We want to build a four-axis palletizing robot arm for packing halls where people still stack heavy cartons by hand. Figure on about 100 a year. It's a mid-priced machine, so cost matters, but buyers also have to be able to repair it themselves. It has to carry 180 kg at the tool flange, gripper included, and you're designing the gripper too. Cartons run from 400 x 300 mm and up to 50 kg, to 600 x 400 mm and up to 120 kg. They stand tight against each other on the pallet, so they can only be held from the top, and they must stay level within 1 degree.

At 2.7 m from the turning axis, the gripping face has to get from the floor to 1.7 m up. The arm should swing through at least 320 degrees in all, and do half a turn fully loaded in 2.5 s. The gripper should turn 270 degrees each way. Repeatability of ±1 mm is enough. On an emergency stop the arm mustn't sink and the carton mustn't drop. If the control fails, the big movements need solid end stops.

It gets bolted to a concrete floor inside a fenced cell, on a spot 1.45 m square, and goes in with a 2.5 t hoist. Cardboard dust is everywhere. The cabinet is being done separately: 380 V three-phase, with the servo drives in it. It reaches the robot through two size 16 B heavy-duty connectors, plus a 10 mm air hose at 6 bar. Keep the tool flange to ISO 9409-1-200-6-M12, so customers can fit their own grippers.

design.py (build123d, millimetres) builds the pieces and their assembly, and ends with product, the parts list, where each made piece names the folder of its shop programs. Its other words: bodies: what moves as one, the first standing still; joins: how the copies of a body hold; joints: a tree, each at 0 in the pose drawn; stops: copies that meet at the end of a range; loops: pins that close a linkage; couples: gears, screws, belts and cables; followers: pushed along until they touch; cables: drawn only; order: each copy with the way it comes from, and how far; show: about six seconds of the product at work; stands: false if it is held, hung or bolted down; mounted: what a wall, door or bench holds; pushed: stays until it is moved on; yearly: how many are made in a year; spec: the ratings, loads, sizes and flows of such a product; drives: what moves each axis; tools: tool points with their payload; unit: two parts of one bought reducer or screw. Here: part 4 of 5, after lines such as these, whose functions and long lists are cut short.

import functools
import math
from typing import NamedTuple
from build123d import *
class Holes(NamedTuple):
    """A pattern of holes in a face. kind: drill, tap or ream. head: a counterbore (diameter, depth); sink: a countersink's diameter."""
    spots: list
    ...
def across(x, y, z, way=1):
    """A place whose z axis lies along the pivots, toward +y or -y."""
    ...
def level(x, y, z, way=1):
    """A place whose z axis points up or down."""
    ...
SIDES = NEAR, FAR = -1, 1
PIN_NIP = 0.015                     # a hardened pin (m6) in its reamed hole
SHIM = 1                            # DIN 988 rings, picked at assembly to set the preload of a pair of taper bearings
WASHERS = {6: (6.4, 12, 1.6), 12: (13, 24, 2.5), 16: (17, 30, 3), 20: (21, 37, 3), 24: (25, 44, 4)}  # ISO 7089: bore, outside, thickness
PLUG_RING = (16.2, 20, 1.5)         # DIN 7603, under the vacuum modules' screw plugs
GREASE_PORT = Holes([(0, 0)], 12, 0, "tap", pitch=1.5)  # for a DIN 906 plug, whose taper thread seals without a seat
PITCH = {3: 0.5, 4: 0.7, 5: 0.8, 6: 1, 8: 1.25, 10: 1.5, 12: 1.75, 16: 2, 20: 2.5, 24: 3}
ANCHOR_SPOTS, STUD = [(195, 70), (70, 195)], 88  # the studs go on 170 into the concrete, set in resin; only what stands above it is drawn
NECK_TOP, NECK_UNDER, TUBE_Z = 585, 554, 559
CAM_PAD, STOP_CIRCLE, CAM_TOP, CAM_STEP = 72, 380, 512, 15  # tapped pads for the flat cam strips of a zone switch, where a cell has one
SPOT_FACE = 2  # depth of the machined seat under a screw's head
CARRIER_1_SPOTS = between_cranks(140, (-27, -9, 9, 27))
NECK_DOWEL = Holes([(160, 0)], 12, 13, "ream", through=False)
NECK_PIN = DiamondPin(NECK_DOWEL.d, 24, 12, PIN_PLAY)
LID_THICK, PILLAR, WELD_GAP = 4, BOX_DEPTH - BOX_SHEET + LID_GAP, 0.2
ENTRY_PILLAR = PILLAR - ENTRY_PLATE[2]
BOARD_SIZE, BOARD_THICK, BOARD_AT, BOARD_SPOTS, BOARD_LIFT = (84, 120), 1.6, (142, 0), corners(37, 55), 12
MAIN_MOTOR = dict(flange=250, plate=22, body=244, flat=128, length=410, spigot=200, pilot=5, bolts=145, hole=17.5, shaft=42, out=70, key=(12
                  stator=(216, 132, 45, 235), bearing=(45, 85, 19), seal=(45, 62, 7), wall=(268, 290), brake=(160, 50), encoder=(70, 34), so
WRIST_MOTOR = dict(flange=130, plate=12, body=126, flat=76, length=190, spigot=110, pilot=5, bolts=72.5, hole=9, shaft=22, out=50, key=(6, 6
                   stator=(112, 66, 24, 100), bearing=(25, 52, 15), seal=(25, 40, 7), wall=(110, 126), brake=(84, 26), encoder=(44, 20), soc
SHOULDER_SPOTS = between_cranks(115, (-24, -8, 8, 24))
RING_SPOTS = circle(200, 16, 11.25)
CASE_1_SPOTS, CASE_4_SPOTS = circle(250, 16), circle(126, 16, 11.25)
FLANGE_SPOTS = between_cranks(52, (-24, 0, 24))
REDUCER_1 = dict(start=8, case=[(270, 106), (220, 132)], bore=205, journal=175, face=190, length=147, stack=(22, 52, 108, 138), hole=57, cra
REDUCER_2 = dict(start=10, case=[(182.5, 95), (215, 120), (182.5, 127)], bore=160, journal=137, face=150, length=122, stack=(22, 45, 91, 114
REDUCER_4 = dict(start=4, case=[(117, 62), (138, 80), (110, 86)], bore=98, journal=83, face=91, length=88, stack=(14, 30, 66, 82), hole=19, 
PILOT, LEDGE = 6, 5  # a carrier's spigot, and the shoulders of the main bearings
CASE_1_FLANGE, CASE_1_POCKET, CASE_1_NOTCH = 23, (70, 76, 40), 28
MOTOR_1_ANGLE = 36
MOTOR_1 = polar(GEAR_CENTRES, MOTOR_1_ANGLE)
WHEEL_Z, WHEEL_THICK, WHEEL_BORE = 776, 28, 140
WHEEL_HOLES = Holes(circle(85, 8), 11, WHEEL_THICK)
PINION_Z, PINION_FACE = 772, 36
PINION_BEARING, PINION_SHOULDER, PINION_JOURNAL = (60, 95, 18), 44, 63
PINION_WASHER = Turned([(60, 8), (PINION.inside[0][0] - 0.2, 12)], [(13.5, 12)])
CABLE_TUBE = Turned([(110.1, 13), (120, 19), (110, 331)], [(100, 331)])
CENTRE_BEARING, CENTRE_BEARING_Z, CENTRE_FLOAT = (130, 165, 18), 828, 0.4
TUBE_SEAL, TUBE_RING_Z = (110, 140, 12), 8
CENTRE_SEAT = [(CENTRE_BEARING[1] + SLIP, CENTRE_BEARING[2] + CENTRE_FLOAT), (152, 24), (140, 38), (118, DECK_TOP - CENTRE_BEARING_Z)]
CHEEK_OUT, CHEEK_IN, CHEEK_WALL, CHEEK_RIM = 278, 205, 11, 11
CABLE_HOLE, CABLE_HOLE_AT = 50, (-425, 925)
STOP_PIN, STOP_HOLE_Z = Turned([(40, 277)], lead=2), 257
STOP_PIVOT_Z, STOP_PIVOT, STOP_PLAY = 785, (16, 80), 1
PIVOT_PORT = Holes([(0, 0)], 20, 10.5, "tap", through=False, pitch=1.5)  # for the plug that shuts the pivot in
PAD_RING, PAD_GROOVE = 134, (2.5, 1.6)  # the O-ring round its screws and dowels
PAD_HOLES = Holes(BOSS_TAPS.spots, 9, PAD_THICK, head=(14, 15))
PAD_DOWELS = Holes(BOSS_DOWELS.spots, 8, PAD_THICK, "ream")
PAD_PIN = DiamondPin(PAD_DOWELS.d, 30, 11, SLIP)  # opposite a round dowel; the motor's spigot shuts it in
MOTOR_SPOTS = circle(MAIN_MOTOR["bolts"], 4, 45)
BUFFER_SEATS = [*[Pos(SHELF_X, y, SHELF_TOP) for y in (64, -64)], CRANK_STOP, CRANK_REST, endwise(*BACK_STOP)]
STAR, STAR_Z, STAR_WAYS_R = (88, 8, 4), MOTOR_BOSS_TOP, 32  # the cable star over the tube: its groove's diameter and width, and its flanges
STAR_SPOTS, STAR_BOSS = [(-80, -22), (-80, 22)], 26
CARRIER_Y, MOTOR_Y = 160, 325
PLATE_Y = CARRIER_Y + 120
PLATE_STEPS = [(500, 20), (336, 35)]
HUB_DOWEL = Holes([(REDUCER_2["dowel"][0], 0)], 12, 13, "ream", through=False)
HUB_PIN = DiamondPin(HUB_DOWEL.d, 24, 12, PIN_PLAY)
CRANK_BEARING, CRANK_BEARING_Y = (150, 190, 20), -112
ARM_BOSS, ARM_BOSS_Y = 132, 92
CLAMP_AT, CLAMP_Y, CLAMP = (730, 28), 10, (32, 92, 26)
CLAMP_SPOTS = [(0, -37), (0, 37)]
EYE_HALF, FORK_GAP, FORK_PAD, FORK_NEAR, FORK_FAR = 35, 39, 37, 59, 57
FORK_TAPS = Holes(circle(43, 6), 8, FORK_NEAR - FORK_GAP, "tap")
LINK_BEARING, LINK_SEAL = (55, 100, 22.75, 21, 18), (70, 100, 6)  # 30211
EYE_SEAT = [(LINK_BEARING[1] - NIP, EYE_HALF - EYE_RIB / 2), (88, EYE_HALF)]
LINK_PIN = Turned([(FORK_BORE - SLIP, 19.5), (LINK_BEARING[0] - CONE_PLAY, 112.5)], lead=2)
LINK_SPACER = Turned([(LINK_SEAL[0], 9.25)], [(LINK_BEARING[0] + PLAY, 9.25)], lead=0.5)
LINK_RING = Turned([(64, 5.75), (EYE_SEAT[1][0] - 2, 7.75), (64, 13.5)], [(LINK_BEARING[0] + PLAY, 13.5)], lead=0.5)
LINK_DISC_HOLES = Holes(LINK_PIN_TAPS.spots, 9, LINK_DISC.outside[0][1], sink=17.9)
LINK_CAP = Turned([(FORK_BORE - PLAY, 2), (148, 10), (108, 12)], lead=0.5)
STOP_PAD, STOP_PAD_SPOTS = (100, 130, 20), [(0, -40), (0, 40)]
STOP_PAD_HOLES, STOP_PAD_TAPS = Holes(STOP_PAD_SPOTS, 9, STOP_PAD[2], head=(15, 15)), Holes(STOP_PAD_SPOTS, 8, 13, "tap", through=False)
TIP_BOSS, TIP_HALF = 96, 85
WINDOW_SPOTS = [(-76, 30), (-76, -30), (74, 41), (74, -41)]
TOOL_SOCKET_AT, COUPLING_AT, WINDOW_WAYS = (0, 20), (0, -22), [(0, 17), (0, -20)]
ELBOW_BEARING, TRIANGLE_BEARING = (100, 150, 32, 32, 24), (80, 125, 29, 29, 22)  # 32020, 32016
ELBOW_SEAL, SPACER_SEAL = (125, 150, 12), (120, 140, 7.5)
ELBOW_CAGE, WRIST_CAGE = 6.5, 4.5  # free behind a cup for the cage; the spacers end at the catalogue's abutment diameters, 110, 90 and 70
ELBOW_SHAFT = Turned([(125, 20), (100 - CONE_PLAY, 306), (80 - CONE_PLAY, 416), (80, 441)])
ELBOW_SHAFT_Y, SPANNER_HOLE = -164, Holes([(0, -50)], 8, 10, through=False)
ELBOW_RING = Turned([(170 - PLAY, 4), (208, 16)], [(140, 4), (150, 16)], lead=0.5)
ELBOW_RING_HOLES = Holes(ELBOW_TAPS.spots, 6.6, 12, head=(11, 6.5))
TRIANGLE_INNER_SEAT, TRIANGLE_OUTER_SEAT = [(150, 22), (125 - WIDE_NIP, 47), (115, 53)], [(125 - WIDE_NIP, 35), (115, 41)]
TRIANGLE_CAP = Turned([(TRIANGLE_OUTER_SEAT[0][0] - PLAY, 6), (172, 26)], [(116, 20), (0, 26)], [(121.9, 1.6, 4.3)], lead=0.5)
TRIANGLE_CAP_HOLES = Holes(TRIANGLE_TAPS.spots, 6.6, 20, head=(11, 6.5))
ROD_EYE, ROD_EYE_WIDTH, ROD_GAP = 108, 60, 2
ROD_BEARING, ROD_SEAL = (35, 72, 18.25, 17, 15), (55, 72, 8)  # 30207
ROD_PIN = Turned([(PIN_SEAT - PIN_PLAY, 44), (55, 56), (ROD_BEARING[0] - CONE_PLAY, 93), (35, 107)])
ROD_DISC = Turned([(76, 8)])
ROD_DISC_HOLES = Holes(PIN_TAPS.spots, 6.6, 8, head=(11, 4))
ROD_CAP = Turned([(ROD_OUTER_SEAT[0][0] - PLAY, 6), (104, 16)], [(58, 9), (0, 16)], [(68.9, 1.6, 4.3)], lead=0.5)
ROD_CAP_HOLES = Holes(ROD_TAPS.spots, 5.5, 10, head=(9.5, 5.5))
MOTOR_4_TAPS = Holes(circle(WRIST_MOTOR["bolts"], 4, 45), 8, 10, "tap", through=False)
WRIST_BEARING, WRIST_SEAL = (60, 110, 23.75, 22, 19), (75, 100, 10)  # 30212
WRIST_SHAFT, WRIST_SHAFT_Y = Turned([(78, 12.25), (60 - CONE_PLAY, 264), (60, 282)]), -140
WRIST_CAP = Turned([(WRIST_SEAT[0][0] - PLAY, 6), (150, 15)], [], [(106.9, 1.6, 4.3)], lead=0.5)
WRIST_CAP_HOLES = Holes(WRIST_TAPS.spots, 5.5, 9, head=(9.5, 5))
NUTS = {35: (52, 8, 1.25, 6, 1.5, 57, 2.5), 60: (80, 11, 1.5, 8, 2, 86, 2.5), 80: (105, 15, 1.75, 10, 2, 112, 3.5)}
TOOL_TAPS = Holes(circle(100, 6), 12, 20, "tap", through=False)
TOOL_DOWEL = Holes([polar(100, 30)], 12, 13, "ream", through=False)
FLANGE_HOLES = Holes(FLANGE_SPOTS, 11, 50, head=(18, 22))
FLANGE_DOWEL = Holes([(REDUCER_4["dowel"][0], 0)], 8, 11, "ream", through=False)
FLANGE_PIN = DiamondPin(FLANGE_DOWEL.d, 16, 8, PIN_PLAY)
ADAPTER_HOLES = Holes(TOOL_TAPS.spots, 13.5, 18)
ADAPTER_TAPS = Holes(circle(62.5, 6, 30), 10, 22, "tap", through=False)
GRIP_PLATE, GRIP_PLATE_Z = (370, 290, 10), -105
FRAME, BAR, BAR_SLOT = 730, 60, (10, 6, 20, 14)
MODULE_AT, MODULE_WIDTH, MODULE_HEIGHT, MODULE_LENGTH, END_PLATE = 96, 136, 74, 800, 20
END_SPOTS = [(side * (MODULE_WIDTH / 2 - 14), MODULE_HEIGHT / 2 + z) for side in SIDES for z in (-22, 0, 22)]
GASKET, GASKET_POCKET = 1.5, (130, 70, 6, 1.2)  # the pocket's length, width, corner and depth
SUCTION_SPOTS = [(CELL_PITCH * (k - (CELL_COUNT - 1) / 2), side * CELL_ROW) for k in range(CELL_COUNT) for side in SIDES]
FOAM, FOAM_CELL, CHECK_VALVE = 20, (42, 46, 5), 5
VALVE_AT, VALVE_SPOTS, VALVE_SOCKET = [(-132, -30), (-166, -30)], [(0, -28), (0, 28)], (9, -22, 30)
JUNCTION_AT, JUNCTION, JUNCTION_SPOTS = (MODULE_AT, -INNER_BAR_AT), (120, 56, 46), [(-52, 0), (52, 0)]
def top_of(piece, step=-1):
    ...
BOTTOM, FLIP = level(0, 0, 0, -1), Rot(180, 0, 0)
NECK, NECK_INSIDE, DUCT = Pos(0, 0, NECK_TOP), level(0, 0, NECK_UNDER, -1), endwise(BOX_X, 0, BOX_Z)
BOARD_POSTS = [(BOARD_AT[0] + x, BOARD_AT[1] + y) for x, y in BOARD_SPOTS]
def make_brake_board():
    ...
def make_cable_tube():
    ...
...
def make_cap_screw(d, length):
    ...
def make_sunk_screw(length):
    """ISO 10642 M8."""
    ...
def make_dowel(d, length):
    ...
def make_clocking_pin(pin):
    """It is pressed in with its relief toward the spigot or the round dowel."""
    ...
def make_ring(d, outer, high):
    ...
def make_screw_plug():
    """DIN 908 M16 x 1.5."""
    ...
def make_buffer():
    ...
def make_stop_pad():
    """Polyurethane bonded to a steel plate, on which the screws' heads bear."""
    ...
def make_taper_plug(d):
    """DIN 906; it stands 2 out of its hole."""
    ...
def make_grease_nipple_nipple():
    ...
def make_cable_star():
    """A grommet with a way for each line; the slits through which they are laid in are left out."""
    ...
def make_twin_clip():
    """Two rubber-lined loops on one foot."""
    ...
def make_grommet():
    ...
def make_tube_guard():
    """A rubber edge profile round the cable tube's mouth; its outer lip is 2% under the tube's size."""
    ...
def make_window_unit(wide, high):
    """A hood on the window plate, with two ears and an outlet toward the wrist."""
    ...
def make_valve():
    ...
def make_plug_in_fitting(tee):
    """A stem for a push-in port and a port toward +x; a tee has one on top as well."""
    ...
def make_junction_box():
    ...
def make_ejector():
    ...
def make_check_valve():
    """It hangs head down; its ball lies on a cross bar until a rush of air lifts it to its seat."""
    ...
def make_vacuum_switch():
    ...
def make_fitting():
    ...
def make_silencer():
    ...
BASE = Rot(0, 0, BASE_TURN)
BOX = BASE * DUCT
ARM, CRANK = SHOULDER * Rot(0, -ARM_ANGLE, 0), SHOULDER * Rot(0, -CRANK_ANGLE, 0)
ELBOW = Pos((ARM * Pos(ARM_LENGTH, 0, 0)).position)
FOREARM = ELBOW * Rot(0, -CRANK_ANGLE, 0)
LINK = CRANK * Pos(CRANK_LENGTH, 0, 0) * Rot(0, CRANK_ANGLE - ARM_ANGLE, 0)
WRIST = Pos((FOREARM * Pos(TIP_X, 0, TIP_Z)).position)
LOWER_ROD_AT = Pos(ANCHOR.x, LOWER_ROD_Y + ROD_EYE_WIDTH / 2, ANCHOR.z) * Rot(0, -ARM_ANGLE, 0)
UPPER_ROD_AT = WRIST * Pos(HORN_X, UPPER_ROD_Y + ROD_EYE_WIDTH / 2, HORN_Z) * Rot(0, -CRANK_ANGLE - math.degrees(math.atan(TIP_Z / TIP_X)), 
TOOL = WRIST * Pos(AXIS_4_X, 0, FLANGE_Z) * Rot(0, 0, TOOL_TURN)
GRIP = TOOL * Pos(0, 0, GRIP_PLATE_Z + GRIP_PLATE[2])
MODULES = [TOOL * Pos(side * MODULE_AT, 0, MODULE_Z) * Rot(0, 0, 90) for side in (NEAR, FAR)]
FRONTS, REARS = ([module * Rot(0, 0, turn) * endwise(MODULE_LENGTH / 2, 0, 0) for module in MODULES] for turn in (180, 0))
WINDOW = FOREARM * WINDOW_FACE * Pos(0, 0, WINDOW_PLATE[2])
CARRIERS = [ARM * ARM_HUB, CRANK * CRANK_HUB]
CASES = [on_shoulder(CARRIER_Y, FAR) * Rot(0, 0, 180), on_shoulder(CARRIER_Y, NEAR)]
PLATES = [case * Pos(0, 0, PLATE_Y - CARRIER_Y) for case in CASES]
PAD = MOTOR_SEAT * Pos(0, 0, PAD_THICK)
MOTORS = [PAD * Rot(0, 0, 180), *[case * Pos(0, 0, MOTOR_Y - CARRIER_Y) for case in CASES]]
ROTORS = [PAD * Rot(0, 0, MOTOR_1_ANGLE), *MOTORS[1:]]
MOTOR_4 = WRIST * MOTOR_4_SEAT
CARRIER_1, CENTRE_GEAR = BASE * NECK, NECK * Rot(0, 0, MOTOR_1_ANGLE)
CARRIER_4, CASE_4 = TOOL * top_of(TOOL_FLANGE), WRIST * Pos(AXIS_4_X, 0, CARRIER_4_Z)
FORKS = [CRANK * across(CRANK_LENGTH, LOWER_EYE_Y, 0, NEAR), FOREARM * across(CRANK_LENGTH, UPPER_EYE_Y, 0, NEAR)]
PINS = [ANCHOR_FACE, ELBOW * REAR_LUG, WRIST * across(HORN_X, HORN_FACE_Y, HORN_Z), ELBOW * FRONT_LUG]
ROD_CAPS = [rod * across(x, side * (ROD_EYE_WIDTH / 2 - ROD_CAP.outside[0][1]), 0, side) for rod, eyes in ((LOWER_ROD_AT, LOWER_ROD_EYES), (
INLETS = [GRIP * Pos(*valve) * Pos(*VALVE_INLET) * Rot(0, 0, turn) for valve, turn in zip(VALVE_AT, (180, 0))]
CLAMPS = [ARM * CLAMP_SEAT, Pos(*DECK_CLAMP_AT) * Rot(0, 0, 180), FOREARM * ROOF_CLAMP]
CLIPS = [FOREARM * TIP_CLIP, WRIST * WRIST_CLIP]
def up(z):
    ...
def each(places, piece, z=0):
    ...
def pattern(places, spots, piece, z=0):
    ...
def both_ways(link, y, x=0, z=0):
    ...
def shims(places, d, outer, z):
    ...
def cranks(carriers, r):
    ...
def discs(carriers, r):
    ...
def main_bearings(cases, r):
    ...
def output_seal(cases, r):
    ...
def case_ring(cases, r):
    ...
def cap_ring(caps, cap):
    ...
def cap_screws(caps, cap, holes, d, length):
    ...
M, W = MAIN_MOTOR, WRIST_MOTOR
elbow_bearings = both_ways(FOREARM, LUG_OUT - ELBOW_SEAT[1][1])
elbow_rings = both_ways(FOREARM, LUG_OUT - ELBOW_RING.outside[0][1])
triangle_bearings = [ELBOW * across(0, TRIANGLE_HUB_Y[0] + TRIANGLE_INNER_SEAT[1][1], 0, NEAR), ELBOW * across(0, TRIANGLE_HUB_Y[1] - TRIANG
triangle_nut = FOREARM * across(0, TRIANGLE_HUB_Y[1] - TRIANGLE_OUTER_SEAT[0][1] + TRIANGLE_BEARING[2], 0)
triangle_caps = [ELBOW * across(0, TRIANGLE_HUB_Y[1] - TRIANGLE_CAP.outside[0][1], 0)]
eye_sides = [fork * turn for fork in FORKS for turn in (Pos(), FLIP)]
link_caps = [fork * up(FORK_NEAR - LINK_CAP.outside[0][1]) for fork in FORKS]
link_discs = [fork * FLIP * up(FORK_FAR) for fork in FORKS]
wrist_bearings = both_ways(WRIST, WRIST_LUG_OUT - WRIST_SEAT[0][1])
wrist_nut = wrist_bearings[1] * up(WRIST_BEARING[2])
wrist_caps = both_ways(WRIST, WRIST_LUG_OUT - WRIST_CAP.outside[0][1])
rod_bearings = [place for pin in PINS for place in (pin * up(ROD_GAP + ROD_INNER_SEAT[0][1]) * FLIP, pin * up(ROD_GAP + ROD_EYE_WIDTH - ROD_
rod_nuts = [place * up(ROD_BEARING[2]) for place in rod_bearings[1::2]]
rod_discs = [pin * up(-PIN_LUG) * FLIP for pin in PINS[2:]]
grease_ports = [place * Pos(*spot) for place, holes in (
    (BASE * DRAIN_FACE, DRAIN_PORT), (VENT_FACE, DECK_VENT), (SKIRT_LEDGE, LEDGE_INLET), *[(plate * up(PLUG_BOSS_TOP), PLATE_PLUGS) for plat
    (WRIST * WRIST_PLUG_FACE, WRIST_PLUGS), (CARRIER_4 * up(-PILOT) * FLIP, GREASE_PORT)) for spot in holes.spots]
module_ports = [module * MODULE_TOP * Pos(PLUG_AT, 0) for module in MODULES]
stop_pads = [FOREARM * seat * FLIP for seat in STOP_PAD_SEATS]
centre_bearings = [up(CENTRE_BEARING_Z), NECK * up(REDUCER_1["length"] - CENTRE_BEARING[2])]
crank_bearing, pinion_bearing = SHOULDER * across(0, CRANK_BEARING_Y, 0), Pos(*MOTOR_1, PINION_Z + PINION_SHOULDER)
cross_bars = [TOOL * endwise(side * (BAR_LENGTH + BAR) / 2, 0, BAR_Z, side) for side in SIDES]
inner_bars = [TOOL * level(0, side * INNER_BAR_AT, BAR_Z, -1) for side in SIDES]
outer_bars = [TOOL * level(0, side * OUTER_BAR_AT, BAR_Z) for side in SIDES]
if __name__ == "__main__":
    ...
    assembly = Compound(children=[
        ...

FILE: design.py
        *pattern([BOX], BOARD_POSTS, make_ring(3, 4.2, BOARD_LIFT)),  # Board standoff
        BOX * Pos(*BOARD_AT, BOARD_LIFT) * make_brake_board(),  # Brake board-1
        *pattern([BOX], BOARD_POSTS, make_cap_screw(3, 8), BOARD_LIFT + BOARD_THICK),  # Board screw
        up(TUBE_Z) * make_cable_tube(),  # Cable tube-1
        up(TUBE_Z) * top_of(CABLE_TUBE) * make_tube_guard(),  # Tube guard-1
        NECK * make_turret_reducer_case(),  # Turret reducer case-1
        CARRIER_1 * make_reducer_carrier(REDUCER_1, BOTTOM, Holes(CARRIER_1_SPOTS, 16, 32)),  # Turret reducer carrier-1
        *main_bearings([NECK], REDUCER_1),  # Turret reducer bearing
        *discs([CARRIER_1], REDUCER_1),  # Turret reducer disc
        *cranks([CARRIER_1], REDUCER_1),  # Turret reducer crankshaft
        *output_seal([NECK], REDUCER_1),  # Turret reducer seal
        CENTRE_GEAR * make_centre_gear(),  # Turret reducer centre gear-1
        *case_ring([NECK], REDUCER_1),  # Turret reducer O-ring
        NECK * up(TUBE_RING_Z) * make_o_ring(TUBE_SEAL[0], 2),  # Tube O-ring-1
        *each(centre_bearings, make_outer_ring(CENTRE_BEARING)),  # Centre bearing outer ring
        *each(centre_bearings, make_inner_ring(CENTRE_BEARING)),  # Centre bearing inner ring
        up(CENTRE_BEARING_Z + CENTRE_SEAT[2][1] - TUBE_SEAL[2]) * make_seal(TUBE_SEAL),  # Tube seal-1
        Rot(0, 0, MOTOR_1_ANGLE) * up(WHEEL_Z) * make_centre_wheel(),  # Centre wheel-1
        *pattern([Rot(0, 0, MOTOR_1_ANGLE)], WHEEL_HOLES.spots, make_cap_screw(10, 45), WHEEL_Z + WHEEL_THICK),  # Wheel screw
        *pattern([BASE * NECK_INSIDE], CARRIER_1_SPOTS, make_cap_screw(16, 55), -SPOT_FACE),  # Neck screw
        *pattern([SKIRT], CASE_1_SPOTS, make_cap_screw(16, 45), CASE_1_FLANGE),  # Skirt screw
        *pattern([CARRIER_1], NECK_DOWEL.spots, make_clocking_pin(NECK_PIN), -NECK_PIN.seated),  # Neck dowel
        Pos() * make_turret(),  # Turret-1
        Pos(-STOP_CIRCLE, 0, STOP_PIVOT_Z - STOP_HOLE_Z) * make_stop_pin(),  # Stop pin-1
        STOP_AXIS * up(-STOP_PIVOT[1] / 2) * make_dowel(STOP_PIVOT[0] + PIN_NIP, STOP_PIVOT[1]),  # Stop pivot-1
        STOP_FACE * make_taper_plug(PIVOT_PORT.d),  # Pivot plug-1
        *each(BUFFER_SEATS, make_buffer()),  # Buffer
        up(STAR_Z) * make_star_holder(),  # Star holder-1
        *pattern([up(STAR_Z)], STAR_SPOTS, make_cap_screw(8, 20), STAR[1]),  # Star screw
        up(STAR_Z) * make_cable_star(),  # Cable star-1
        *each([across(CABLE_HOLE_AT[0], side * (CHEEK_OUT - CHEEK_WALL), CABLE_HOLE_AT[1], side) for side in SIDES], make_grommet()),  # Grommet
        *each(grease_ports, make_taper_plug(GREASE_PORT.d)),  # Grease plug
        MOTOR_SEAT * make_motor_pad(),  # Motor pad-1
        MOTOR_SEAT * up(PAD_GROOVE[1] / 2) * make_o_ring(PAD_RING, 2),  # Pad O-ring-1
        *pattern([PAD], PAD_HOLES.spots, make_cap_screw(8, 25), -PAD_HOLES.head[1]),  # Pad screw
        *pattern([MOTOR_SEAT], PAD_DOWELS.spots[:1], make_dowel(8, 20), -10),  # Pad dowel
        MOTOR_SEAT * Pos(*PAD_DOWELS.spots[1], -PAD_PIN.seated) * Rot(0, 0, 90) * make_clocking_pin(PAD_PIN),  # Pad diamond pin-1
        Pos(*MOTOR_1, PINION_Z) * Rot(0, 0, MOTOR_1_ANGLE) * make_pinion(),  # Pinion-1
        pinion_bearing * make_outer_ring(PINION_BEARING),  # Pinion bearing outer ring-1
        pinion_bearing * make_inner_ring(PINION_BEARING),  # Pinion bearing inner ring-1
        Pos(*MOTOR_1, PINION_Z - PINION_WASHER.outside[0][1]) * make_pinion_washer(),  # Pinion washer-1
        level(*MOTOR_1, PINION_Z - PINION_WASHER.outside[0][1], -1) * make_cap_screw(12, 110),  # Pinion screw-1
        *each(MOTORS, make_motor_housing(M)),  # Main motor housing
        *each(MOTORS, make_motor_stator(M)),  # Main motor stator
        *each(ROTORS, make_motor_rotor(M)),  # Main motor rotor
        *each([motor * up(z) for motor in MOTORS for z in (3, M["wall"][0] + 1)], make_motor_bearing(M)),  # Main motor bearing
        *each(MOTORS, make_seal(M["seal"]), -M["pilot"]),  # Main motor seal
        *each(MOTORS, make_motor_brake(M), M["wall"][1]),  # Main motor brake
        *each(MOTORS, make_motor_encoder(M), M["wall"][1] + M["brake"][1]),  # Main motor encoder
        *each(MOTORS, make_o_ring(M["spigot"] - 3.1, 2), -2.05),  # Main motor O-ring
        *each([rotor * key_place(M) for rotor in ROTORS], make_key(M)),  # Main motor key
        *pattern(MOTORS, MOTOR_SPOTS, make_cap_screw(16, 45), M["plate"]),  # Main motor screw
        *each([motor * motor_sockets(M)[0] for motor in MOTORS], make_plug(23)),  # Encoder plug
        *each([motor * motor_sockets(M)[1] for motor in MOTORS], make_plug(32)),  # Power plug
        *each(CASES, make_reducer_case(REDUCER_2, Holes(RING_SPOTS, 17.5, 25), PLATE_Y - CARRIER_Y)),  # Shoulder reducer case
        *each(CARRIERS, make_reducer_carrier(REDUCER_2, up(REDUCER_2["length"]), Holes(SHOULDER_SPOTS, 17.5, REDUCER_2["length"], head=(26, 16)))),  # Shoulder reducer carrier
        *main_bearings(CASES, REDUCER_2),  # Shoulder reducer bearing
        *discs(CARRIERS, REDUCER_2),  # Shoulder reducer disc
        *cranks(CARRIERS, REDUCER_2),  # Shoulder reducer crankshaft
        *output_seal(CASES, REDUCER_2),  # Shoulder reducer seal
        *each(ROTORS[1:], make_input_gear(M, REDUCER_2)),  # Shoulder reducer input gear
        *case_ring(CASES, REDUCER_2),  # Shoulder reducer O-ring
        *each([rotor * FLIP for rotor in ROTORS[1:]], make_cap_screw(12, 35), M["out"] + 10),  # Shoulder gear screw
        *pattern(CARRIERS, SHOULDER_SPOTS, make_cap_screw(16, 130), REDUCER_2["length"] - 16),  # Carrier screw
        *pattern(CARRIERS, HUB_DOWEL.spots, make_clocking_pin(HUB_PIN), -HUB_PIN.seated),  # Hub dowel
        *each(PLATES, make_motor_plate()),  # Motor plate
        *pattern(PLATES, RING_SPOTS, make_ring(*WASHERS[16]), PLATE_STEPS[0][1] - SPOT_FACE),  # Ring washer
        *pattern(PLATES, RING_SPOTS, make_cap_screw(16, 70), PLATE_STEPS[0][1] - SPOT_FACE + WASHERS[16][2]),  # Ring screw
        ARM * make_lower_arm(),  # Lower arm-1
        *each(CLAMPS, make_cable_clamp()),  # Cable clamp
        *pattern(CLAMPS, CLAMP_SPOTS, make_ring(*WASHERS[6]), CLAMP[2]),  # Clamp washer
        *pattern(CLAMPS, CLAMP_SPOTS, make_cap_screw(6, 35), CLAMP[2] + WASHERS[6][2]),  # Clamp screw
        CRANK * make_crank(),  # Crank-1
        crank_bearing * make_outer_ring(CRANK_BEARING),  # Crank bearing outer ring-1
        crank_bearing * make_inner_ring(CRANK_BEARING),  # Crank bearing inner ring-1
        LINK * make_push_link(),  # Push link-1
        *each(eye_sides, make_cup(LINK_BEARING), EYE_HALF - EYE_SEAT[0][1]),  # Link cup
        *each(eye_sides, make_cone(LINK_BEARING), EYE_HALF - EYE_SEAT[0][1]),  # Link cone
        *each(eye_sides, make_seal(LINK_SEAL), EYE_HALF - LINK_SEAL[2] - 1),  # Link seal
        *each(eye_sides[1::2], make_link_pin(), -FORK_PAD - LINK_PIN.outside[0][1]),  # Link pin
        *each(eye_sides, make_link_spacer(), FORK_PAD - LINK_SPACER.outside[0][1]),  # Link spacer
        *each(FORKS, make_link_ring(), -LINK_RING.outside[-1][1] / 2),  # Link ring
        *each(link_discs, make_link_disc()),  # Link disc
        *pattern(link_discs, LINK_DISC_HOLES.spots, make_sunk_screw(25), LINK_DISC_HOLES.depth),  # Link disc screw
        *each([LINK * face for face in NIPPLE_FACES], make_grease_nipple_nipple()),  # Grease nipple
        *each(link_caps, make_link_cap()),  # Link cap
        *pattern(link_caps, FORK_TAPS.spots, make_sunk_screw(25), LINK_CAP.outside[-1][1]),  # Link cap screw
        FOREARM * make_forearm(),  # Forearm-1
        *each(stop_pads, make_stop_pad()),  # Stop pad
        *pattern(stop_pads, STOP_PAD_SPOTS, make_cap_screw(8, 16), STOP_PAD[2] - STOP_PAD_HOLES.head[1]),  # Stop pad screw
        *each(CLIPS, make_twin_clip()),  # Twin clip
        *each(CLIPS, make_cap_screw(5, 10), 1.5),  # Clip screw
        FOREARM * across(0, ELBOW_SHAFT_Y, 0) * make_elbow_shaft(),  # Elbow shaft-1
        *each(elbow_bearings, make_cup(ELBOW_BEARING)),  # Elbow cup
        *each(elbow_bearings, make_cone(ELBOW_BEARING)),  # Elbow cone
        *each(both_ways(ELBOW, ARM_BOSS_Y), make_elbow_spacer(), SHIM),  # Elbow spacer
        *shims(both_ways(ELBOW, ARM_BOSS_Y), ELBOW_BEARING[0], 120, 0),  # Elbow shim
        *each([place * FLIP for place in elbow_bearings], make_seal(SPACER_SEAL), ELBOW_CAGE),  # Spacer seal
        *each(elbow_rings, make_elbow_ring()),  # Elbow ring
        *each(elbow_rings, make_seal(ELBOW_SEAL), ELBOW_RING.inside[0][1]),  # Elbow seal
        triangle_bearings[0] * up(TRIANGLE_INNER_SEAT[1][1] - ELBOW_SEAL[2] - 2) * make_seal(ELBOW_SEAL),  # Elbow seal-3
        *cap_screws(elbow_rings, ELBOW_RING, ELBOW_RING_HOLES, 6, 16),  # Elbow ring screw
        elbow_bearings[1] * up(ELBOW_BEARING[2]) * make_elbow_sleeve(),  # Elbow sleeve-1
        ELBOW * make_triangle(),  # Triangle-1
        *each(triangle_bearings, make_cup(TRIANGLE_BEARING)),  # Triangle cup
        *each(triangle_bearings, make_cone(TRIANGLE_BEARING)),  # Triangle cone
        triangle_bearings[0] * FLIP * make_triangle_spacer(),  # Triangle spacer-1
        triangle_nut * make_tab_washer(80),  # Elbow tab washer-1
        triangle_nut * up(NUTS[80][2]) * make_slotted_nut(80),  # Elbow nut-1
        *each(triangle_caps, make_triangle_cap()),  # Triangle cap
        *cap_ring(triangle_caps, TRIANGLE_CAP),  # Triangle O-ring
        *cap_screws(triangle_caps, TRIANGLE_CAP, TRIANGLE_CAP_HOLES, 6, 25),  # Triangle cap screw
        FOREARM * WINDOW_FACE * make_window_plate(),  # Window plate-1
        *pattern([WINDOW], WINDOW_SPOTS, make_cap_screw(4, 10)),  # Window screw
        WINDOW * Pos(*TOOL_SOCKET_AT) * make_window_unit(32, 38),  # Tool connector-1
        WINDOW * Pos(*COUPLING_AT) * make_window_unit(28, 32),  # Air coupling-1
        *pattern([WINDOW], WINDOW_HOLES[2].spots, make_cap_screw(4, 8), 4),  # Connector screw
        LOWER_ROD_AT * make_lower_rod(),  # Lower rod-1
        UPPER_ROD_AT * make_upper_rod(),  # Upper rod-1
        *each(PINS, make_rod_pin(), -ROD_PIN.outside[0][1]),  # Rod pin
        *each(rod_bearings, make_cup(ROD_BEARING)),  # Rod cup
        *each(rod_bearings, make_cone(ROD_BEARING)),  # Rod cone
        *each([place * FLIP for place in rod_bearings[::2]], make_rod_spacer(), ROD_BEARING[3] - ROD_BEARING[2]),  # Rod spacer
        *each([pin * FLIP for pin in PINS], make_seal(ROD_SEAL), -ROD_GAP - 1 - ROD_SEAL[2]),  # Rod seal
        *each(rod_nuts, make_tab_washer(35)),  # Rod tab washer
        *each(rod_nuts, make_slotted_nut(35), NUTS[35][2]),  # Rod nut
        *each(ROD_CAPS, make_rod_cap()),  # Rod cap
        *cap_ring(ROD_CAPS, ROD_CAP),  # Rod O-ring
        *cap_screws(ROD_CAPS, ROD_CAP, ROD_CAP_HOLES, 5, 12),  # Rod cap screw
        *each(rod_discs, make_rod_disc()),  # Rod disc
        *cap_screws(rod_discs, ROD_DISC, ROD_DISC_HOLES, 6, 16),  # Rod disc screw

        ANCHOR_BACK * make_cap_screw(12, 80),  # Anchor pin screw-1
        ELBOW * REAR_LUG_BACK * make_ring(*WASHERS[12]),  # Rear pin washer-1
        ELBOW * REAR_LUG_BACK * up(WASHERS[12][2]) * make_cap_screw(12, 70),  # Rear pin screw-1
        WRIST * make_wrist_housing(),  # Wrist housing-1
        WRIST * across(0, WRIST_SHAFT_Y, 0) * make_wrist_shaft(),  # Wrist shaft-1
        *each(wrist_bearings, make_cup(WRIST_BEARING)),  # Wrist cup
        *each(wrist_bearings, make_cone(WRIST_BEARING)),  # Wrist cone
        *each(both_ways(WRIST, TIP_HALF), make_wrist_spacer(), SHIM),  # Wrist spacer
        *shims(both_ways(WRIST, TIP_HALF), WRIST_BEARING[0], 75, 0),  # Wrist shim
        *each([place * FLIP for place in wrist_bearings], make_seal(WRIST_SEAL), WRIST_CAGE),  # Wrist seal
        wrist_nut * make_tab_washer(60),  # Wrist tab washer-1
        wrist_nut * up(NUTS[60][2]) * make_slotted_nut(60),  # Wrist nut-1
        *each(wrist_caps, make_wrist_cap()),  # Wrist cap
        *cap_ring(wrist_caps, WRIST_CAP),  # Wrist O-ring
        *cap_screws(wrist_caps, WRIST_CAP, WRIST_CAP_HOLES, 5, 12),  # Wrist cap screw
        MOTOR_4 * make_motor_housing(W),  # Wrist motor housing-1
        MOTOR_4 * make_motor_stator(W),  # Wrist motor stator-1
        MOTOR_4 * make_motor_rotor(W),  # Wrist motor rotor-1
        *each([MOTOR_4 * up(z) for z in (3, W["wall"][0] + 1)], make_motor_bearing(W)),  # Wrist motor bearing
        MOTOR_4 * up(-W["pilot"]) * make_seal(W["seal"]),  # Wrist motor seal-1
        MOTOR_4 * up(W["wall"][1]) * make_motor_brake(W),  # Wrist motor brake-1
        MOTOR_4 * up(W["wall"][1] + W["brake"][1]) * make_motor_encoder(W),  # Wrist motor encoder-1
        MOTOR_4 * up(-2.05) * make_o_ring(W["spigot"] - 3.1, 2),  # Wrist motor O-ring-1
        MOTOR_4 * key_place(W) * make_key(W),  # Wrist motor key-1
        *pattern([MOTOR_4], MOTOR_4_TAPS.spots, make_cap_screw(8, 20), W["plate"]),  # Wrist motor screw
        *each([MOTOR_4 * socket for socket in motor_sockets(W)], make_plug(23)),  # Wrist motor plug
        CASE_4 * make_wrist_reducer_case(),  # Wrist reducer case-1
        CARRIER_4 * make_reducer_carrier(REDUCER_4, BOTTOM, Holes(FLANGE_SPOTS, 10, 22)),  # Wrist reducer carrier-1
        *main_bearings([CASE_4], REDUCER_4),  # Wrist reducer bearing
        *discs([CARRIER_4], REDUCER_4),  # Wrist reducer disc
        *cranks([CARRIER_4], REDUCER_4),  # Wrist reducer crankshaft
        *output_seal([CASE_4], REDUCER_4),  # Wrist reducer seal
        MOTOR_4 * make_input_gear(W, REDUCER_4),  # Wrist reducer input gear-1
        *case_ring([CASE_4], REDUCER_4),  # Wrist reducer O-ring
        MOTOR_4 * FLIP * up(W["out"] + 10) * make_cap_screw(6, 20),  # Wrist gear screw-1
        *pattern([WRIST * GEAR_FACE], CASE_4_SPOTS, make_cap_screw(8, 30), 18),  # Wrist case screw
        TOOL * make_tool_flange(),  # Tool flange-1
        *pattern([TOOL * BOTTOM], FLANGE_SPOTS, make_cap_screw(10, 45), -FLANGE_HOLES.head[1]),  # Flange screw
        *pattern([CARRIER_4], FLANGE_DOWEL.spots, make_clocking_pin(FLANGE_PIN), -FLANGE_PIN.seated),  # Flange dowel
        GRIP * make_gripper_adapter(),  # Gripper adapter-1
        *pattern([TOOL * BOTTOM], TOOL_TAPS.spots, make_cap_screw(12, 35), ADAPTER_HOLES.depth),  # Adapter screw
        *pattern([TOOL * BOTTOM], TOOL_DOWEL.spots, make_dowel(12, 24), -12),  # Adapter dowel
        TOOL * up(GRIP_PLATE_Z) * make_gripper_plate(),  # Gripper plate-1
        *pattern([GRIP * BOTTOM], ADAPTER_TAPS.spots, make_cap_screw(10, 25), GRIP_PLATE[2]),  # Gripper plate screw
        *each(inner_bars + outer_bars, make_frame_bar()),  # Frame bar
        *pattern(inner_bars, BAR_HOLES.spots, make_cap_screw(8, 55), BAR / 2 - BAR_HOLES.head[1]),  # Frame bar screw
        *each(cross_bars, make_cross_bar()),  # Cross bar
        *pattern(cross_bars, CROSS_HOLES.spots, make_cap_screw(12, 65), BAR / 2 - CROSS_HOLES.head[1]),  # Cross bar screw
        *each(MODULES, make_module_body()),  # Module body
        *pattern(outer_bars, BAR_HOLES.spots, make_cap_screw(8, 60), BAR / 2 - BAR_HOLES.head[1]),  # Module screw
        *each(FRONTS, make_front_plate()),  # Front plate
        *each(REARS, make_rear_plate()),  # Rear plate
        *each(FRONTS + REARS, make_end_gasket(), GASKET_POCKET[3] - GASKET),  # End gasket
        *pattern(FRONTS + REARS, END_SPOTS, make_cap_screw(6, 25), END_PLATE - END_HOLES.head[1]),  # End plate screw
        *each(MODULES, make_foam_pad(), -FOAM),  # Foam pad
        *pattern([module * BOTTOM for module in MODULES], SUCTION_SPOTS, make_check_valve()),  # Check valve
        *each([module * EJECTOR_FACE * FLIP for module in MODULES], make_ejector()),  # Ejector
        *each(module_ports, make_ring(*PLUG_RING)),  # Plug ring
        *each(module_ports, make_screw_plug(), PLUG_RING[2]),  # Module plug
        *pattern(FRONTS, GAUGE_PORT.spots, make_vacuum_switch(), END_PLATE),  # Vacuum switch
        *each([front * AIR_FACE for front in FRONTS], make_fitting()),  # Air fitting
        *pattern(REARS, EXHAUST.spots, make_silencer(), END_PLATE),  # Silencer
        *pattern([GRIP], VALVE_AT, make_valve()),  # Valve
        INLETS[0] * make_plug_in_fitting(tee=True),  # Air tee-1
        INLETS[1] * make_plug_in_fitting(tee=False),  # Air elbow-1
        GRIP * Pos(*JUNCTION_AT) * make_junction_box(),  # Junction box-1
        *pattern([GRIP], VALVE_SCREWS + JUNCTION_SCREWS, make_cap_screw(4, 12), 4),  # Valve screw
    ])


# ================================================================ the product
def n(name, *numbers):
    """Copies by number; a pair (a, b) stands for a to b."""
    return [f"{name}-{k}" for item in numbers or (1,) for k in (range(item[0], item[1] + 1) if isinstance(item, tuple) else (item,))]


def nth(name, k, count):
    """The k-th set of so many copies."""
    return n(name, (count * (k - 1) + 1, count * k))


def ones(*names):
    return [f"{name}-1" for name in names]


def at(place, x=0, y=0, z=0):
    return [round(v, 3) for v in (place * Pos(x, y, z)).position]


def along(place, x=0, y=0, z=1):
    return [round(v, 6) for v in (place * Pos(x, y, z)).position - place.position]


def made(name, material, finish):
    return {name: {"folder": name.lower().replace(" ", "_"), "material": material, "finish": finish}}


def bought(name, text, finish=None, grams=None, material="mild steel S235", threads=None):
    entry = {"bought": text, **({"finish": finish} if finish else {})}
    return {name: entry | ({"material": material, "grams": grams} if grams else {}) | ({"threads": threads} if threads else {})}


def thread(male, d, pitch, z0, z1, place=Pos()):
    return {"male": male, "d": d, "pitch": pitch, "from": at(place, z=z0), "to": at(place, z=z1)}


def motor_pieces(name, text, m, grams):
    sockets = [thread(True, d, 1, 0, 12, place) for place, (u, d) in zip(motor_sockets(m), m["sockets"])]
    housing, stator, rotor, bearing, brake, encoder = grams
    return (bought(f"{name} housing", text, "#23262a paint", housing, "aluminium 6063-T6", sockets) | bought(f"{name} stator", text, "copper", stator, "copper")
            | bought(f"{name} rotor", text, "steel", rotor, "steel C45", [thread(False, m["draw"], PITCH[m["draw"]], -m["out"], 2.5 * m["draw"] - m["out"])])
            | bought(f"{name} bearing", text, "ground steel", bearing, BEARING_STEEL) | bought(f"{name} brake", text, "zinc steel", brake) | bought(f"{name} encoder", text, "blue plastic", encoder, "PC")
            | bought(f"{name} seal", text, "black rubber", m["seal"][1] / 4, "rubber FKM")
            | o_ring(f"{name} O-ring", m["spigot"] - 3.1) | bought(f"{name} key", text, "steel", math.prod(m["key"]) * 0.0075, "steel C45"))


def reducer_pieces(name, text, r, gear, grams, carrier_threads=None, gear_threads=None):
    case, carrier, bearing, disc, crankshaft, input_gear = grams
    return (bought(f"{name} case", text, ORANGE, case, "ductile iron") | bought(f"{name} carrier", text, "blackened steel", carrier, "ductile iron", carrier_threads)
            | bought(f"{name} bearing", text, "ground steel", bearing, BEARING_STEEL) | bought(f"{name} disc", text, "ground steel", disc, BEARING_STEEL)
            | bought(f"{name} crankshaft", text, "steel", crankshaft, GEAR_STEEL) | bought(f"{name} {gear}", text, "steel", input_gear, GEAR_STEEL, gear_threads)
            | bought(f"{name} seal", text, "black rubber", r["bore"], "rubber NBR") | o_ring(f"{name} O-ring", 2 * r["case"][-1][0] - 3.1))


def taper_pieces(name, number, size, grams):
    text = "taper roller bearing {}, {} x {} x {}".format(number, *size)
    return bought(f"{name} cup", text, "ground steel", 0.35 * grams, BEARING_STEEL) | bought(f"{name} cone", text, "ground steel", 0.65 * grams, BEARING_STEEL)


def ball_pieces(name, number, size, grams):
    text = "ball bearing {}, {} x {} x {}".format(number, *size)
    return bought(f"{name} outer ring", text, "ground steel", grams / 2, BEARING_STEEL) | bought(f"{name} inner ring", text, "ground steel", grams / 2, BEARING_STEEL)


def seal_piece(name, size):
    return bought(name, "rotary shaft seal {} x {} x {}, type A, nbr".format(*size), "black rubber", 0.7 * size[1], "rubber NBR")


def shim_piece(name, d, outer):
    return bought(f"{name} shim", f"shim ring {d} x {outer} x {SHIM}, steel, DIN 988", "steel", 0.006 * SHIM * (outer ** 2 - d ** 2), "steel DC01")


def o_ring(name, d, cord=2):
    return bought(name, f"ORING {d:g}x{cord}")


def nut_pieces(name, d, grams):
    return (bought(f"{name} nut", f"slotted lock nut DIN 981 KM{d // 5}, M{d}x{NUTS[d][4]}", "steel", grams, "steel C45", [thread(False, d, NUTS[d][4], 0, NUTS[d][1])])
            | bought(f"{name} tab washer", f"tab washer DIN 5406 MB{d // 5}", "steel", grams / 8, "steel DC01"))


def threaded(piece, *threads):
    return {name: entry | {"threads": list(threads)} for name, entry in piece.items()}


def end_thread(piece):
    d, length = piece.outside[-1]
    return thread(True, d, NUTS[d][4], piece.outside[-2][1] + 3, length)


ORANGE, BLACK, GREY, PINK = "#f59a48 paint", "#25282d paint", "#7d838c anodised aluminium", "#b8557a anodised aluminium"
BEARING_STEEL, GEAR_STEEL, SHAFT_STEEL, ALUMINIUM = "bearing steel 100Cr6", "case-hardening steel 16MnCr5", "alloy steel 42CrMo4", "aluminium 6061-T6"
# Every screw but the earth screws goes in with medium thread locker, which also seals the carrier screws' through holes; the flat joints of the
# oil and grease rooms get anaerobic sealant. Neither is listed as a join, since both come undone with the key
SCREWS = {"Lid screw": (6, 12), "Socket screw": (4, 8), "Earth screw": (5, 12), "Board screw": (3, 8), "Wheel screw": (10, 45), "Neck screw": (16, 55), "Pad screw": (8, 25), "Pinion screw": (12, 110),
          "Main motor screw": (16, 45), "Shoulder gear screw": (12, 35), "Carrier screw": (16, 130), "Clamp screw": (6, 35), "Elbow ring screw": (6, 16), "Triangle cap screw": (6, 25), "Window screw": (4, 10),
          "Connector screw": (4, 8), "Rod cap screw": (5, 12), "Rod disc screw": (6, 16), "Anchor pin screw": (12, 80), "Wrist cap screw": (5, 12), "Wrist motor screw": (8, 20), "Wrist gear screw": (6, 20),
          "Flange screw": (10, 45), "Adapter screw": (12, 35), "Gripper plate screw": (10, 25), "Cross bar screw": (12, 65), "Valve screw": (4, 12),
          "Frame bar screw": (8, 55), "Module screw": (8, 60), "Rear pin screw": (12, 70), "Entry screw": (5, 12), "Star screw": (8, 20), "Stop pad screw": (8, 16), "Clip screw": (5, 10)}
PIECES = [
    *[made(name, "mild steel S235", BLACK) for name in ("Floor plate", "Post", "Gusset", "Top plate")],
    made("Base", "ductile iron", BLACK), made("Connector box", "steel DC01", BLACK), made("Box lid", "mild steel S235", BLACK), made("Brake board", "FR4", "green plastic"),
    made("Cable tube", "steel C45", "steel"), made("Centre wheel", SHAFT_STEEL, "steel"), made("Pinion", SHAFT_STEEL, "steel"), made("Pinion washer", "steel C45", "blackened steel"),
    made("Turret", "ductile iron", ORANGE), made("Stop pin", SHAFT_STEEL, "blackened steel"), made("Motor pad", ALUMINIUM, ORANGE), made("Cable clamp", "acetal (POM)", "dark grey plastic"),
    *[made(name, "ductile iron", ORANGE) for name in ("Lower arm", "Crank", "Push link", "Forearm", "Wrist housing", "Lower rod")],
    *[made(name, "aluminium A356", ORANGE) for name in ("Motor plate", "Triangle", "Upper rod")],
    made("Link pin", SHAFT_STEEL, "steel"), *[threaded(made(name, SHAFT_STEEL, "steel"), end_thread(piece)) for name, piece in (("Elbow shaft", ELBOW_SHAFT), ("Wrist shaft", WRIST_SHAFT), ("Rod pin", ROD_PIN))],
    *[made(name, "steel C45", "steel") for name in ("Link spacer", "Elbow spacer", "Elbow sleeve", "Triangle spacer", "Wrist spacer")],
    made("Link cap", "steel C45", "blackened steel"), made("Tool flange", "steel C45", "blackened steel"), made("Rod disc", "steel C45", "zinc steel"), made("Window plate", "mild steel S235", BLACK),
    *[made(name, ALUMINIUM, GREY) for name in ("Elbow ring", "Triangle cap", "Rod cap", "Wrist cap")], *[made(name, ALUMINIUM, "aluminium") for name in ("Gripper adapter", "Gripper plate")],
    *[made(name, "aluminium 6063-T6", "aluminium") for name in ("Frame bar", "Cross bar", "Module body")],
    made("Front plate", ALUMINIUM, PINK), made("Rear plate", ALUMINIUM, PINK), made("End gasket", "rubber NBR", "black rubber"), made("Foam pad", "foam", "black rubber"),
    made("Lid gasket", "foam", "black rubber"), made("Star holder", "mild steel S235", BLACK),
    made("Link ring", "steel C45", "steel"), made("Rod spacer", "steel C45", "steel"), made("Link disc", "steel C45", "blackened steel"),
    motor_pieces("Main motor", "AC servo motor 380 V 7.5 kW, 26 A, 48 N m at 1500 rpm, 3000 rpm at most, with shaft seal, 24 V brake of 72 N m, absolute encoder and thermal protector", MAIN_MOTOR, (11000, 16000, 8000, 400, 3500, 400)),
    motor_pieces("Wrist motor", "AC servo motor 380 V 1.5 kW, 10 N m at 1500 rpm, 3000 rpm at most, with shaft seal, 24 V brake of 12 N m, absolute encoder and thermal protector", WRIST_MOTOR, (2000, 3200, 1800, 130, 900, 150)),
    reducer_pieces("Turret reducer", "hollow cycloidal reducer, 36 to 1, 4900 N m", REDUCER_1, "centre gear", (54000, 38000, 5500, 7500, 2200, 5000),
                   [thread(False, 16, 2, 0, 32, Pos(*spot)) for spot in CARRIER_1_SPOTS], [thread(False, 10, 1.5, WHEEL_Z - NECK_TOP, WHEEL_Z - NECK_TOP - 18, Pos(*spot)) for spot in WHEEL_HOLES.spots]),
    reducer_pieces("Shoulder reducer", "cycloidal reducer, 180 to 1, 6500 N m", REDUCER_2, "input gear", (25000, 27000, 3200, 5800, 1700, 1000)),
    reducer_pieces("Wrist reducer", "cycloidal reducer, 64 to 1, 780 N m", REDUCER_4, "input gear", (5800, 5500, 800, 1400, 300, 220),
                   [thread(False, GREASE_PORT.d, GREASE_PORT.pitch, -PILOT, 8), *[thread(False, 10, 1.5, 0, 22, Pos(*spot)) for spot in FLANGE_SPOTS]]),
    taper_pieces("Elbow", 32020, ELBOW_BEARING, 1900), taper_pieces("Triangle", 32016, TRIANGLE_BEARING, 1270), taper_pieces("Link", 30211, LINK_BEARING, 710),
    taper_pieces("Wrist", 30212, WRIST_BEARING, 900), taper_pieces("Rod", 30207, ROD_BEARING, 320),
    ball_pieces("Centre bearing", "61826 C3", CENTRE_BEARING, 930), ball_pieces("Crank bearing", "61830-2RS C3", CRANK_BEARING, 1400), ball_pieces("Pinion bearing", "6012-2RS C3", PINION_BEARING, 420),
    *[seal_piece(*item) for item in (("Tube seal", TUBE_SEAL), ("Link seal", LINK_SEAL), ("Spacer seal", SPACER_SEAL), ("Elbow seal", ELBOW_SEAL), ("Rod seal", ROD_SEAL), ("Wrist seal", WRIST_SEAL))],
    *[shim_piece(*item) for item in (("Elbow", ELBOW_BEARING[0], 120), ("Wrist", WRIST_BEARING[0], 75))],
    o_ring("Tube O-ring", TUBE_SEAL[0]), o_ring("Pad O-ring", PAD_RING), *[o_ring(f"{name} O-ring", cap.grooves[0][0]) for name, cap in (("Triangle", TRIANGLE_CAP), ("Rod", ROD_CAP), ("Wrist", WRIST_CAP))],
    nut_pieces("Elbow", 80, 400), nut_pieces("Wrist", 60, 170), nut_pieces("Rod", 35, 70),
    *[bought(name, f"ISO4762 M{d}x{length}") for name, (d, length) in SCREWS.items()],
    bought("Skirt screw", "ISO4762 M16x45", ORANGE), bought("Ring screw", "ISO4762 M16x70", ORANGE), bought("Wrist case screw", "ISO4762 M8x30", ORANGE), bought("End plate screw", "ISO4762 M6x25", "zinc steel"),
    *[bought(f"Link {name} screw", "ISO10642 M8x25") for name in ("cap", "disc")],
    bought("Grease nipple", "grease nipple M6, DIN 71412 A, straight", "zinc steel", 3, threads=[thread(True, 6, 1, 0, -5.5)]),
    bought("Base screw", "socket cap screw M24 x 80, class 10.9", "blackened steel", 420, "alloy steel 42CrMo4", [thread(True, 24, 3, 0, -80)]),
    bought("Base washer", "ISO7089 M24"), bought("Ring washer", "ISO7089 M16", ORANGE), bought("Rear pin washer", "ISO7089 M12"),
    bought("Plug ring", "flat sealing ring DIN 7603 16 x 20 x 1.5, copper, for M16", "copper", 1.4, "copper"),
    bought("Tube guard", "rubber edge profile for a 5 mm wall, ring of 100", "black rubber", 15, "rubber EPDM"),
    bought("Release button", "sealed push button M12x0.75, momentary, 36 V 2 A", "stainless steel", 6, "stainless steel 304", [thread(True, 12, 0.75, 0, -12)]),
    bought("Button nut", "thin hexagon nut M12x0.75, 14 across flats", "nickel", 1, "brass C360", [thread(False, 12, 0.75, 0, 3)]),
    *[bought(f"Anchor {name}", size, "zinc steel") for name, size in (("stud", f"ROD M20x{STUD}"), ("washer", "ISO7089 M20"), ("nut", "ISO4032 M20"))], bought("Board standoff", f"STANDOFF M3x{BOARD_LIFT}"),
    *[bought(f"{name} dowel", f"ISO2338 {size}") for name, size in (("Base", "16x50"), ("Adapter", "12x24"), ("Pad", "8x20"))],
    *[bought(name, f"relieved locating pin {pin.d} m6 x {pin.length}, diamond head {pin.d - pin.play:g}, hardened", "steel", grams, "steel C45")
      for name, pin, grams in (("Neck dowel", NECK_PIN, 16), ("Hub dowel", HUB_PIN, 16), ("Flange dowel", FLANGE_PIN, 5), ("Pad diamond pin", PAD_PIN, 8))],
    bought("Module plug", "screw plug DIN908 M16x1.5, steel, hexagon socket 8", "zinc steel", 22, threads=[thread(True, 16, 1.5, 0, -12)]),
    *[bought(name, f"taper screw plug DIN 906 M{port.d}x{port.pitch}, steel, with thread sealant", ORANGE, grams, threads=[thread(True, port.d, port.pitch, 2, -8)])
      for name, port, grams in (("Grease plug", GREASE_PORT, 7), ("Pivot plug", PIVOT_PORT, 20))],
    bought("Diamond pin", "relieved locating pin 16 m6 x 50, hardened", "steel", 65, "steel C45"), bought("Stop pivot", "pull dowel ISO 8735 16 m6 x 80, hardened", "steel", 120, BEARING_STEEL),
    bought("Stop pad", "polyurethane stop pad 100 x 130 x 20 on a steel plate, 90 Shore A", "#d9803a plastic", 620, "TPU"),
    bought("Cable star", "slit rubber cable star grommet for an 88 hole, ten ways", "black rubber", 170, "rubber EPDM"),
    bought("Twin clip", "rubber-lined twin cable clip, 12 and 9, for M5", "zinc steel", 9), bought("Entry plate", "split cable entry plate with seal and ten strain-relief grommets, IP54", "black plastic", 260, "PA6-GF30"),
    bought("Key switch", "sealed key switch M19x1, spring return to off, 28 V DC 6 A", "stainless steel", 35, "stainless steel 304", [thread(True, 19, 1, 0, -14)]),
    bought("Key switch nut", "thin hexagon nut M19x1, 22 across flats", "nickel", 3, "brass C360", [thread(False, 19, 1, 0, 3)]),
    *[bought(f"Air {kind}", f"plug-in pneumatic {kind}, 10 mm stem and tube, 10 bar", "black plastic", 12, "PBT-GF30") for kind in ("tee", "elbow")],
    bought("Buffer", "polyurethane stop buffer 80 x 40, 90 Shore A, M12 stud", "black rubber", 340, "TPU", [thread(True, 12, 1.75, 0, -12)]), bought("Grommet", "rubber grommet 40 x 50 x 11", "black rubber", 20, "rubber EPDM"),
    bought("Clamp washer", "ISO7089 M6"), bought("Earth nut", "ISO4032 M5"), bought("Earth lock washer", "serrated lock washer DIN 6798 A 5.3", "zinc steel", 0.3),
    bought("Earth lug", "ring terminal M5, 6 mm2", "copper", 2, "copper"),
    bought("Lid pillar", f"hexagon pillar M6 x {PILLAR}, male and female", "zinc steel", 60, threads=[thread(True, 6, 1, 0, -14), thread(False, 6, 1, PILLAR, PILLAR - 14)]),
    bought("Entry pillar", f"hexagon pillar M5 x {ENTRY_PILLAR}, female at both ends", "zinc steel", 50, threads=[thread(False, 5, 0.8, 0, 12), thread(False, 5, 0.8, ENTRY_PILLAR, ENTRY_PILLAR - 12)]),
    bought("Panel socket", "heavy-duty connector size 16 B, bulkhead housing with keyed modular insert, 40 A", "grey paint", 260, "aluminium A380"),
    bought("Air inlet", "push-in bulkhead union M16x1, 10 mm tube", "nickel", 35, "brass C360", [thread(True, 16, 1, 0, -22)]),
    bought("Air inlet nut", "bulkhead nut M16x1", "nickel", 10, "brass C360", [thread(False, 16, 1, 0, 5)]),
    *[bought(name, f"keyed round plug M{d}, {rating}", finish, grams, "zinc", [thread(False, d, 1, 0, 12)]) for name, d, rating, finish, grams in
      (("Encoder plug", 23, "12 pins", "black plastic", 120), ("Power plug", 32, "6 pins, 60 A peak", "black plastic", 260), ("Wrist motor plug", 23, "20 A", "nickel", 120))],
    bought("Tool connector", "heavy-duty connector with hood, 10 pins, 24 V", "light grey paint", 240, "aluminium A380"), bought("Air coupling", "air coupling block, 10 mm tube", "black plastic", 120, "PA6"),
    bought("Valve", "pneumatic solenoid valve 3/2, open at rest, 24 V DC 3 W", "#4a90d9 plastic", 220, "PA6"), bought("Junction box", "sensor and valve junction box, 4 ports, 24 V", "#e01818 plastic", 250, "PA6"),
    bought("Ejector", "multi-stage vacuum ejector cartridge 25 x 110, 6 bar, 78 l/min at -30 kPa, 15 l/min at -75 kPa, -92 kPa at most", "grey plastic", 60, "PA6"),
    bought("Check valve", "screw-in vacuum ball check valve M5, shuts at 4 l/min, leaks 0.2 l/min", "brass", 2.5, "brass C360", [thread(True, CHECK_VALVE, PITCH[CHECK_VALVE], 0, -CHAMBER_FLOOR)]),
    bought("Vacuum switch", "vacuum switch with display, G1/8, 24 V", "light grey plastic", 50, "ABS", [thread(True, G18["d"], G18["pitch"], 0, -10)]),
    bought("Air fitting", "push-in pneumatic fitting G1/8, 8 mm tube, straight, 10 bar", "nickel", 17, "brass C360", [thread(True, G18["d"], G18["pitch"], 0, -6)]),
    bought("Silencer", "exhaust silencer M16x1.5", "brass", 35, "sintered bronze", [thread(True, 16, 1.5, 0, -12)]),
]


def motor(name, k):
    """A servo's standing parts."""
    return [*[f"{name} {part}-{k}" for part in ("housing", "stator", "seal", "brake", "encoder")], *nth(f"{name} bearing", k, 2)]


def case(name, k):
    return [f"{name} case-{k}", f"{name} seal-{k}", *nth(f"{name} bearing", k, 2)]


def carrier(name, k):
    return [f"{name} carrier-{k}", *nth(f"{name} disc", k, 2), *nth(f"{name} crankshaft", k, 3)]


def rod_pin(k):
    """What stands with the lug of rod pin k."""
    held = {1: n("Anchor pin screw"), 2: ones("Rear pin washer", "Rear pin screw")}.get(k) or n("Rod disc", k - 2) + nth("Rod disc screw", k - 2, 4)
    return [f"Rod pin-{k}", f"Rod spacer-{k}", f"Rod tab washer-{k}", f"Rod nut-{k}", *nth("Rod cone", k, 2), *held]


def rod_eye(k):
    return [f"Rod seal-{k}", f"Rod cap-{k}", f"Rod O-ring-{k}", *nth("Rod cup", k, 2), *nth("Rod cap screw", k, 4)]


def link_pin(k):
    return [f"Link pin-{k}", f"Link ring-{k}", f"Link disc-{k}", f"Link cap-{k}", *nth("Link spacer", k, 2), *nth("Link cone", k, 2), *nth("Link disc screw", k, 4), *nth("Link cap screw", k, 6)]


def clamp(k):
    return [f"Cable clamp-{k}", *nth("Clamp washer", k, 2), *nth("Clamp screw", k, 2)]


def shoulder_output(k):
    return [*carrier("Shoulder reducer", k), f"Hub dowel-{k}", *nth("Carrier screw", k, 12)]


BODIES = {
    "base": ["Base-1"],
    "turret": [*ones("Turret", "Stop pivot", "Pivot plug", "Star holder", "Cable star", "Motor pad", "Pad O-ring", "Tube seal", "Turret reducer O-ring", "Centre bearing outer ring", "Pinion bearing outer ring"),
               *case("Turret reducer", 1), *n("Skirt screw", (1, 16)), *n("Buffer", (1, 5)), *n("Grommet", 1, 2),
               *n("Star screw", 1, 2), *clamp(2), *n("Pad screw", (1, 6)), *ones("Pad dowel", "Pad diamond pin"), *[c for k in (1, 2, 3) for c in motor("Main motor", k)], *n("Main motor O-ring", (1, 3)), *n("Main motor screw", (1, 12)),
               *n("Encoder plug", (1, 3)), *n("Power plug", (1, 3)), *case("Shoulder reducer", 1), *case("Shoulder reducer", 2), *n("Shoulder reducer O-ring", 1, 2), *n("Motor plate", 1, 2),
               *n("Ring washer", (1, 32)), *n("Ring screw", (1, 32)), *n("Grease plug", (2, 9)), *rod_pin(1)],
    "stop pin": ["Stop pin-1"],
    "centre gear": [*ones("Turret reducer centre gear", "Centre wheel"), *n("Wheel screw", (1, 8)), *n("Centre bearing inner ring", 1, 2)],
    "rotor 1": ones("Main motor rotor", "Main motor key", "Pinion", "Pinion bearing inner ring", "Pinion washer", "Pinion screw"),
    **{f"rotor {k}": [f"Main motor rotor-{k}", f"Main motor key-{k}", f"Shoulder reducer input gear-{k - 1}", f"Shoulder gear screw-{k - 1}"] for k in (2, 3)},
    "lower arm": [*ones("Lower arm", "Cable clamp", "Crank bearing outer ring", "Elbow shaft", "Elbow sleeve", "Triangle spacer", "Elbow tab washer", "Elbow nut"), *shoulder_output(1),
                  *[c for name in ("Clamp washer", "Clamp screw", "Elbow cone", "Elbow spacer", "Elbow shim", "Triangle cone") for c in n(name, 1, 2)]],
    "crank": [*ones("Crank", "Crank bearing inner ring"), *shoulder_output(2), *link_pin(1)],
    "push link": ["Push link-1", *n("Link cup", (1, 4)), *n("Link seal", (1, 4)), *n("Grease nipple", 1, 2)],
    "forearm": [*ones("Forearm", "Window plate", "Tool connector", "Air coupling", "Wrist shaft", "Wrist tab washer", "Wrist nut", "Twin clip", "Clip screw"), *clamp(3), *n("Stop pad", 1, 2), *n("Stop pad screw", (1, 4)),
                *link_pin(2), *n("Elbow ring screw", (1, 16)), *n("Window screw", (1, 4)),
                *n("Connector screw", (1, 4)), *[c for name in ("Elbow cup", "Spacer seal", "Elbow ring", "Elbow seal", "Wrist cone", "Wrist spacer", "Wrist shim") for c in n(name, 1, 2)]],
    "triangle": [*ones("Triangle", "Triangle cap", "Triangle O-ring"), "Elbow seal-3", *n("Triangle cup", 1, 2), *n("Triangle cap screw", (1, 6)), *rod_pin(2), *rod_pin(4)],
    "lower rod": ["Lower rod-1", *rod_eye(1), *rod_eye(2)],
    "upper rod": ["Upper rod-1", *rod_eye(3), *rod_eye(4)],
    "wrist": [*ones("Wrist housing", "Wrist motor O-ring", "Wrist reducer O-ring"), *rod_pin(3), *motor("Wrist motor", 1), *case("Wrist reducer", 1), *n("Wrist cap screw", (1, 32)), *n("Wrist motor screw", (1, 4)),
              *n("Wrist case screw", (1, 16)), *n("Grease plug", 10, 11), "Twin clip-2", "Clip screw-2", *[c for name in ("Wrist cup", "Wrist seal", "Wrist cap", "Wrist O-ring", "Wrist motor plug") for c in n(name, 1, 2)]],
    "rotor 4": ones("Wrist motor rotor", "Wrist motor key", "Wrist reducer input gear", "Wrist gear screw"),
    "tool": [*ones("Tool flange", "Flange dowel", "Gripper adapter", "Adapter dowel", "Gripper plate", "Junction box", "Air tee", "Air elbow"), "Grease plug-12", *carrier("Wrist reducer", 1), *n("Flange screw", (1, 9)), *n("Adapter screw", (1, 6)),
             *n("Gripper plate screw", (1, 6)), *n("Frame bar", (1, 4)), *n("Frame bar screw", (1, 8)), *n("Cross bar screw", (1, 8)), *n("Module screw", (1, 8)), *n("End plate screw", (1, 24)), *n("Valve screw", (1, 6)),
             *n("End gasket", (1, 4)), *n("Plug ring", 1, 2), *n("Check valve", (1, 2 * len(SUCTION_SPOTS))),
             *[c for name in ("Cross bar", "Module body", "Front plate", "Rear plate", "Foam pad", "Ejector", "Module plug", "Vacuum switch", "Air fitting", "Silencer", "Valve") for c in n(name, 1, 2)]],
}


def pressed(copies, *into):
    return [[copy, into[k * len(into) // len(copies)], "press"] for k, copy in enumerate(copies)]

JOINS = [
    # MAG fillet welds
    *[[f"Post-{k}", other, "weld"] for k in range(1, 5) for other in (f"Floor plate-{k}", "Top plate-1", *nth("Gusset", k, 2))],
    *[[gusset, other, "weld"] for k in range(1, 5) for gusset in nth("Gusset", k, 2) for other in (f"Floor plate-{k}", "Top plate-1")],
    *pressed(ones("Base dowel", "Diamond pin"), "Top plate-1"), *pressed(ones("Cable tube", "Neck dowel"), "Base-1"), *pressed(n("Board standoff", (1, 4)), "Connector box-1"),
    *pressed(ones("Stop pivot", "Tube seal", "Pad dowel", "Pad diamond pin"), "Turret-1"), ["Cable star-1", "Star holder-1", "snap"], ["Lid gasket-1", "Box lid-1", "glue"],
    *pressed(ones("Air tee", "Air elbow"), *n("Valve", 1, 2)),
    *pressed(n("Centre bearing inner ring", 1, 2), "Turret reducer centre gear-1"), *[[grommet, "Turret-1", "snap"] for grommet in n("Grommet", 1, 2)],
    *pressed(n("Hub dowel", 1, 2), "Lower arm-1", "Crank-1"), *pressed(n("Crank bearing inner ring"), "Crank-1"), *pressed(n("Pinion bearing inner ring"), "Pinion-1"),
    *pressed(n("Link cup", (1, 4)) + n("Link seal", (1, 4)), "Push link-1"), *pressed(n("Elbow cup", 1, 2) + n("Spacer seal", 1, 2), "Forearm-1"),
    *pressed(n("Elbow seal", 1, 2, 3), "Elbow ring-1", "Elbow ring-2", "Triangle-1"), *pressed(n("Triangle cup", 1, 2), "Triangle-1"),
    *pressed(n("Rod cup", (1, 8)), "Lower rod-1", "Upper rod-1"), *pressed(n("Rod seal", (1, 4)), "Lower rod-1", "Upper rod-1"), *pressed(n("Wrist cup", 1, 2) + n("Wrist seal", 1, 2), "Wrist housing-1"),
    *pressed(ones("Flange dowel", "Adapter dowel"), "Tool flange-1"), *pressed(n("Tube guard"), "Cable tube-1"), *[[f"Foam pad-{k}", f"Module body-{k}", "glue"] for k in (1, 2)],
]

X, Y, Z = [1, 0, 0], [0, 1, 0], [0, 0, 1]
BELOW, NEAR_SIDE, FRONT = [0, 0, -1], [0, -1, 0], [-1, 0, 0]


def put(copies, way, travel=60):
    return {"put": [copies] if isinstance(copies, str) else copies, "from": way, "travel": travel}
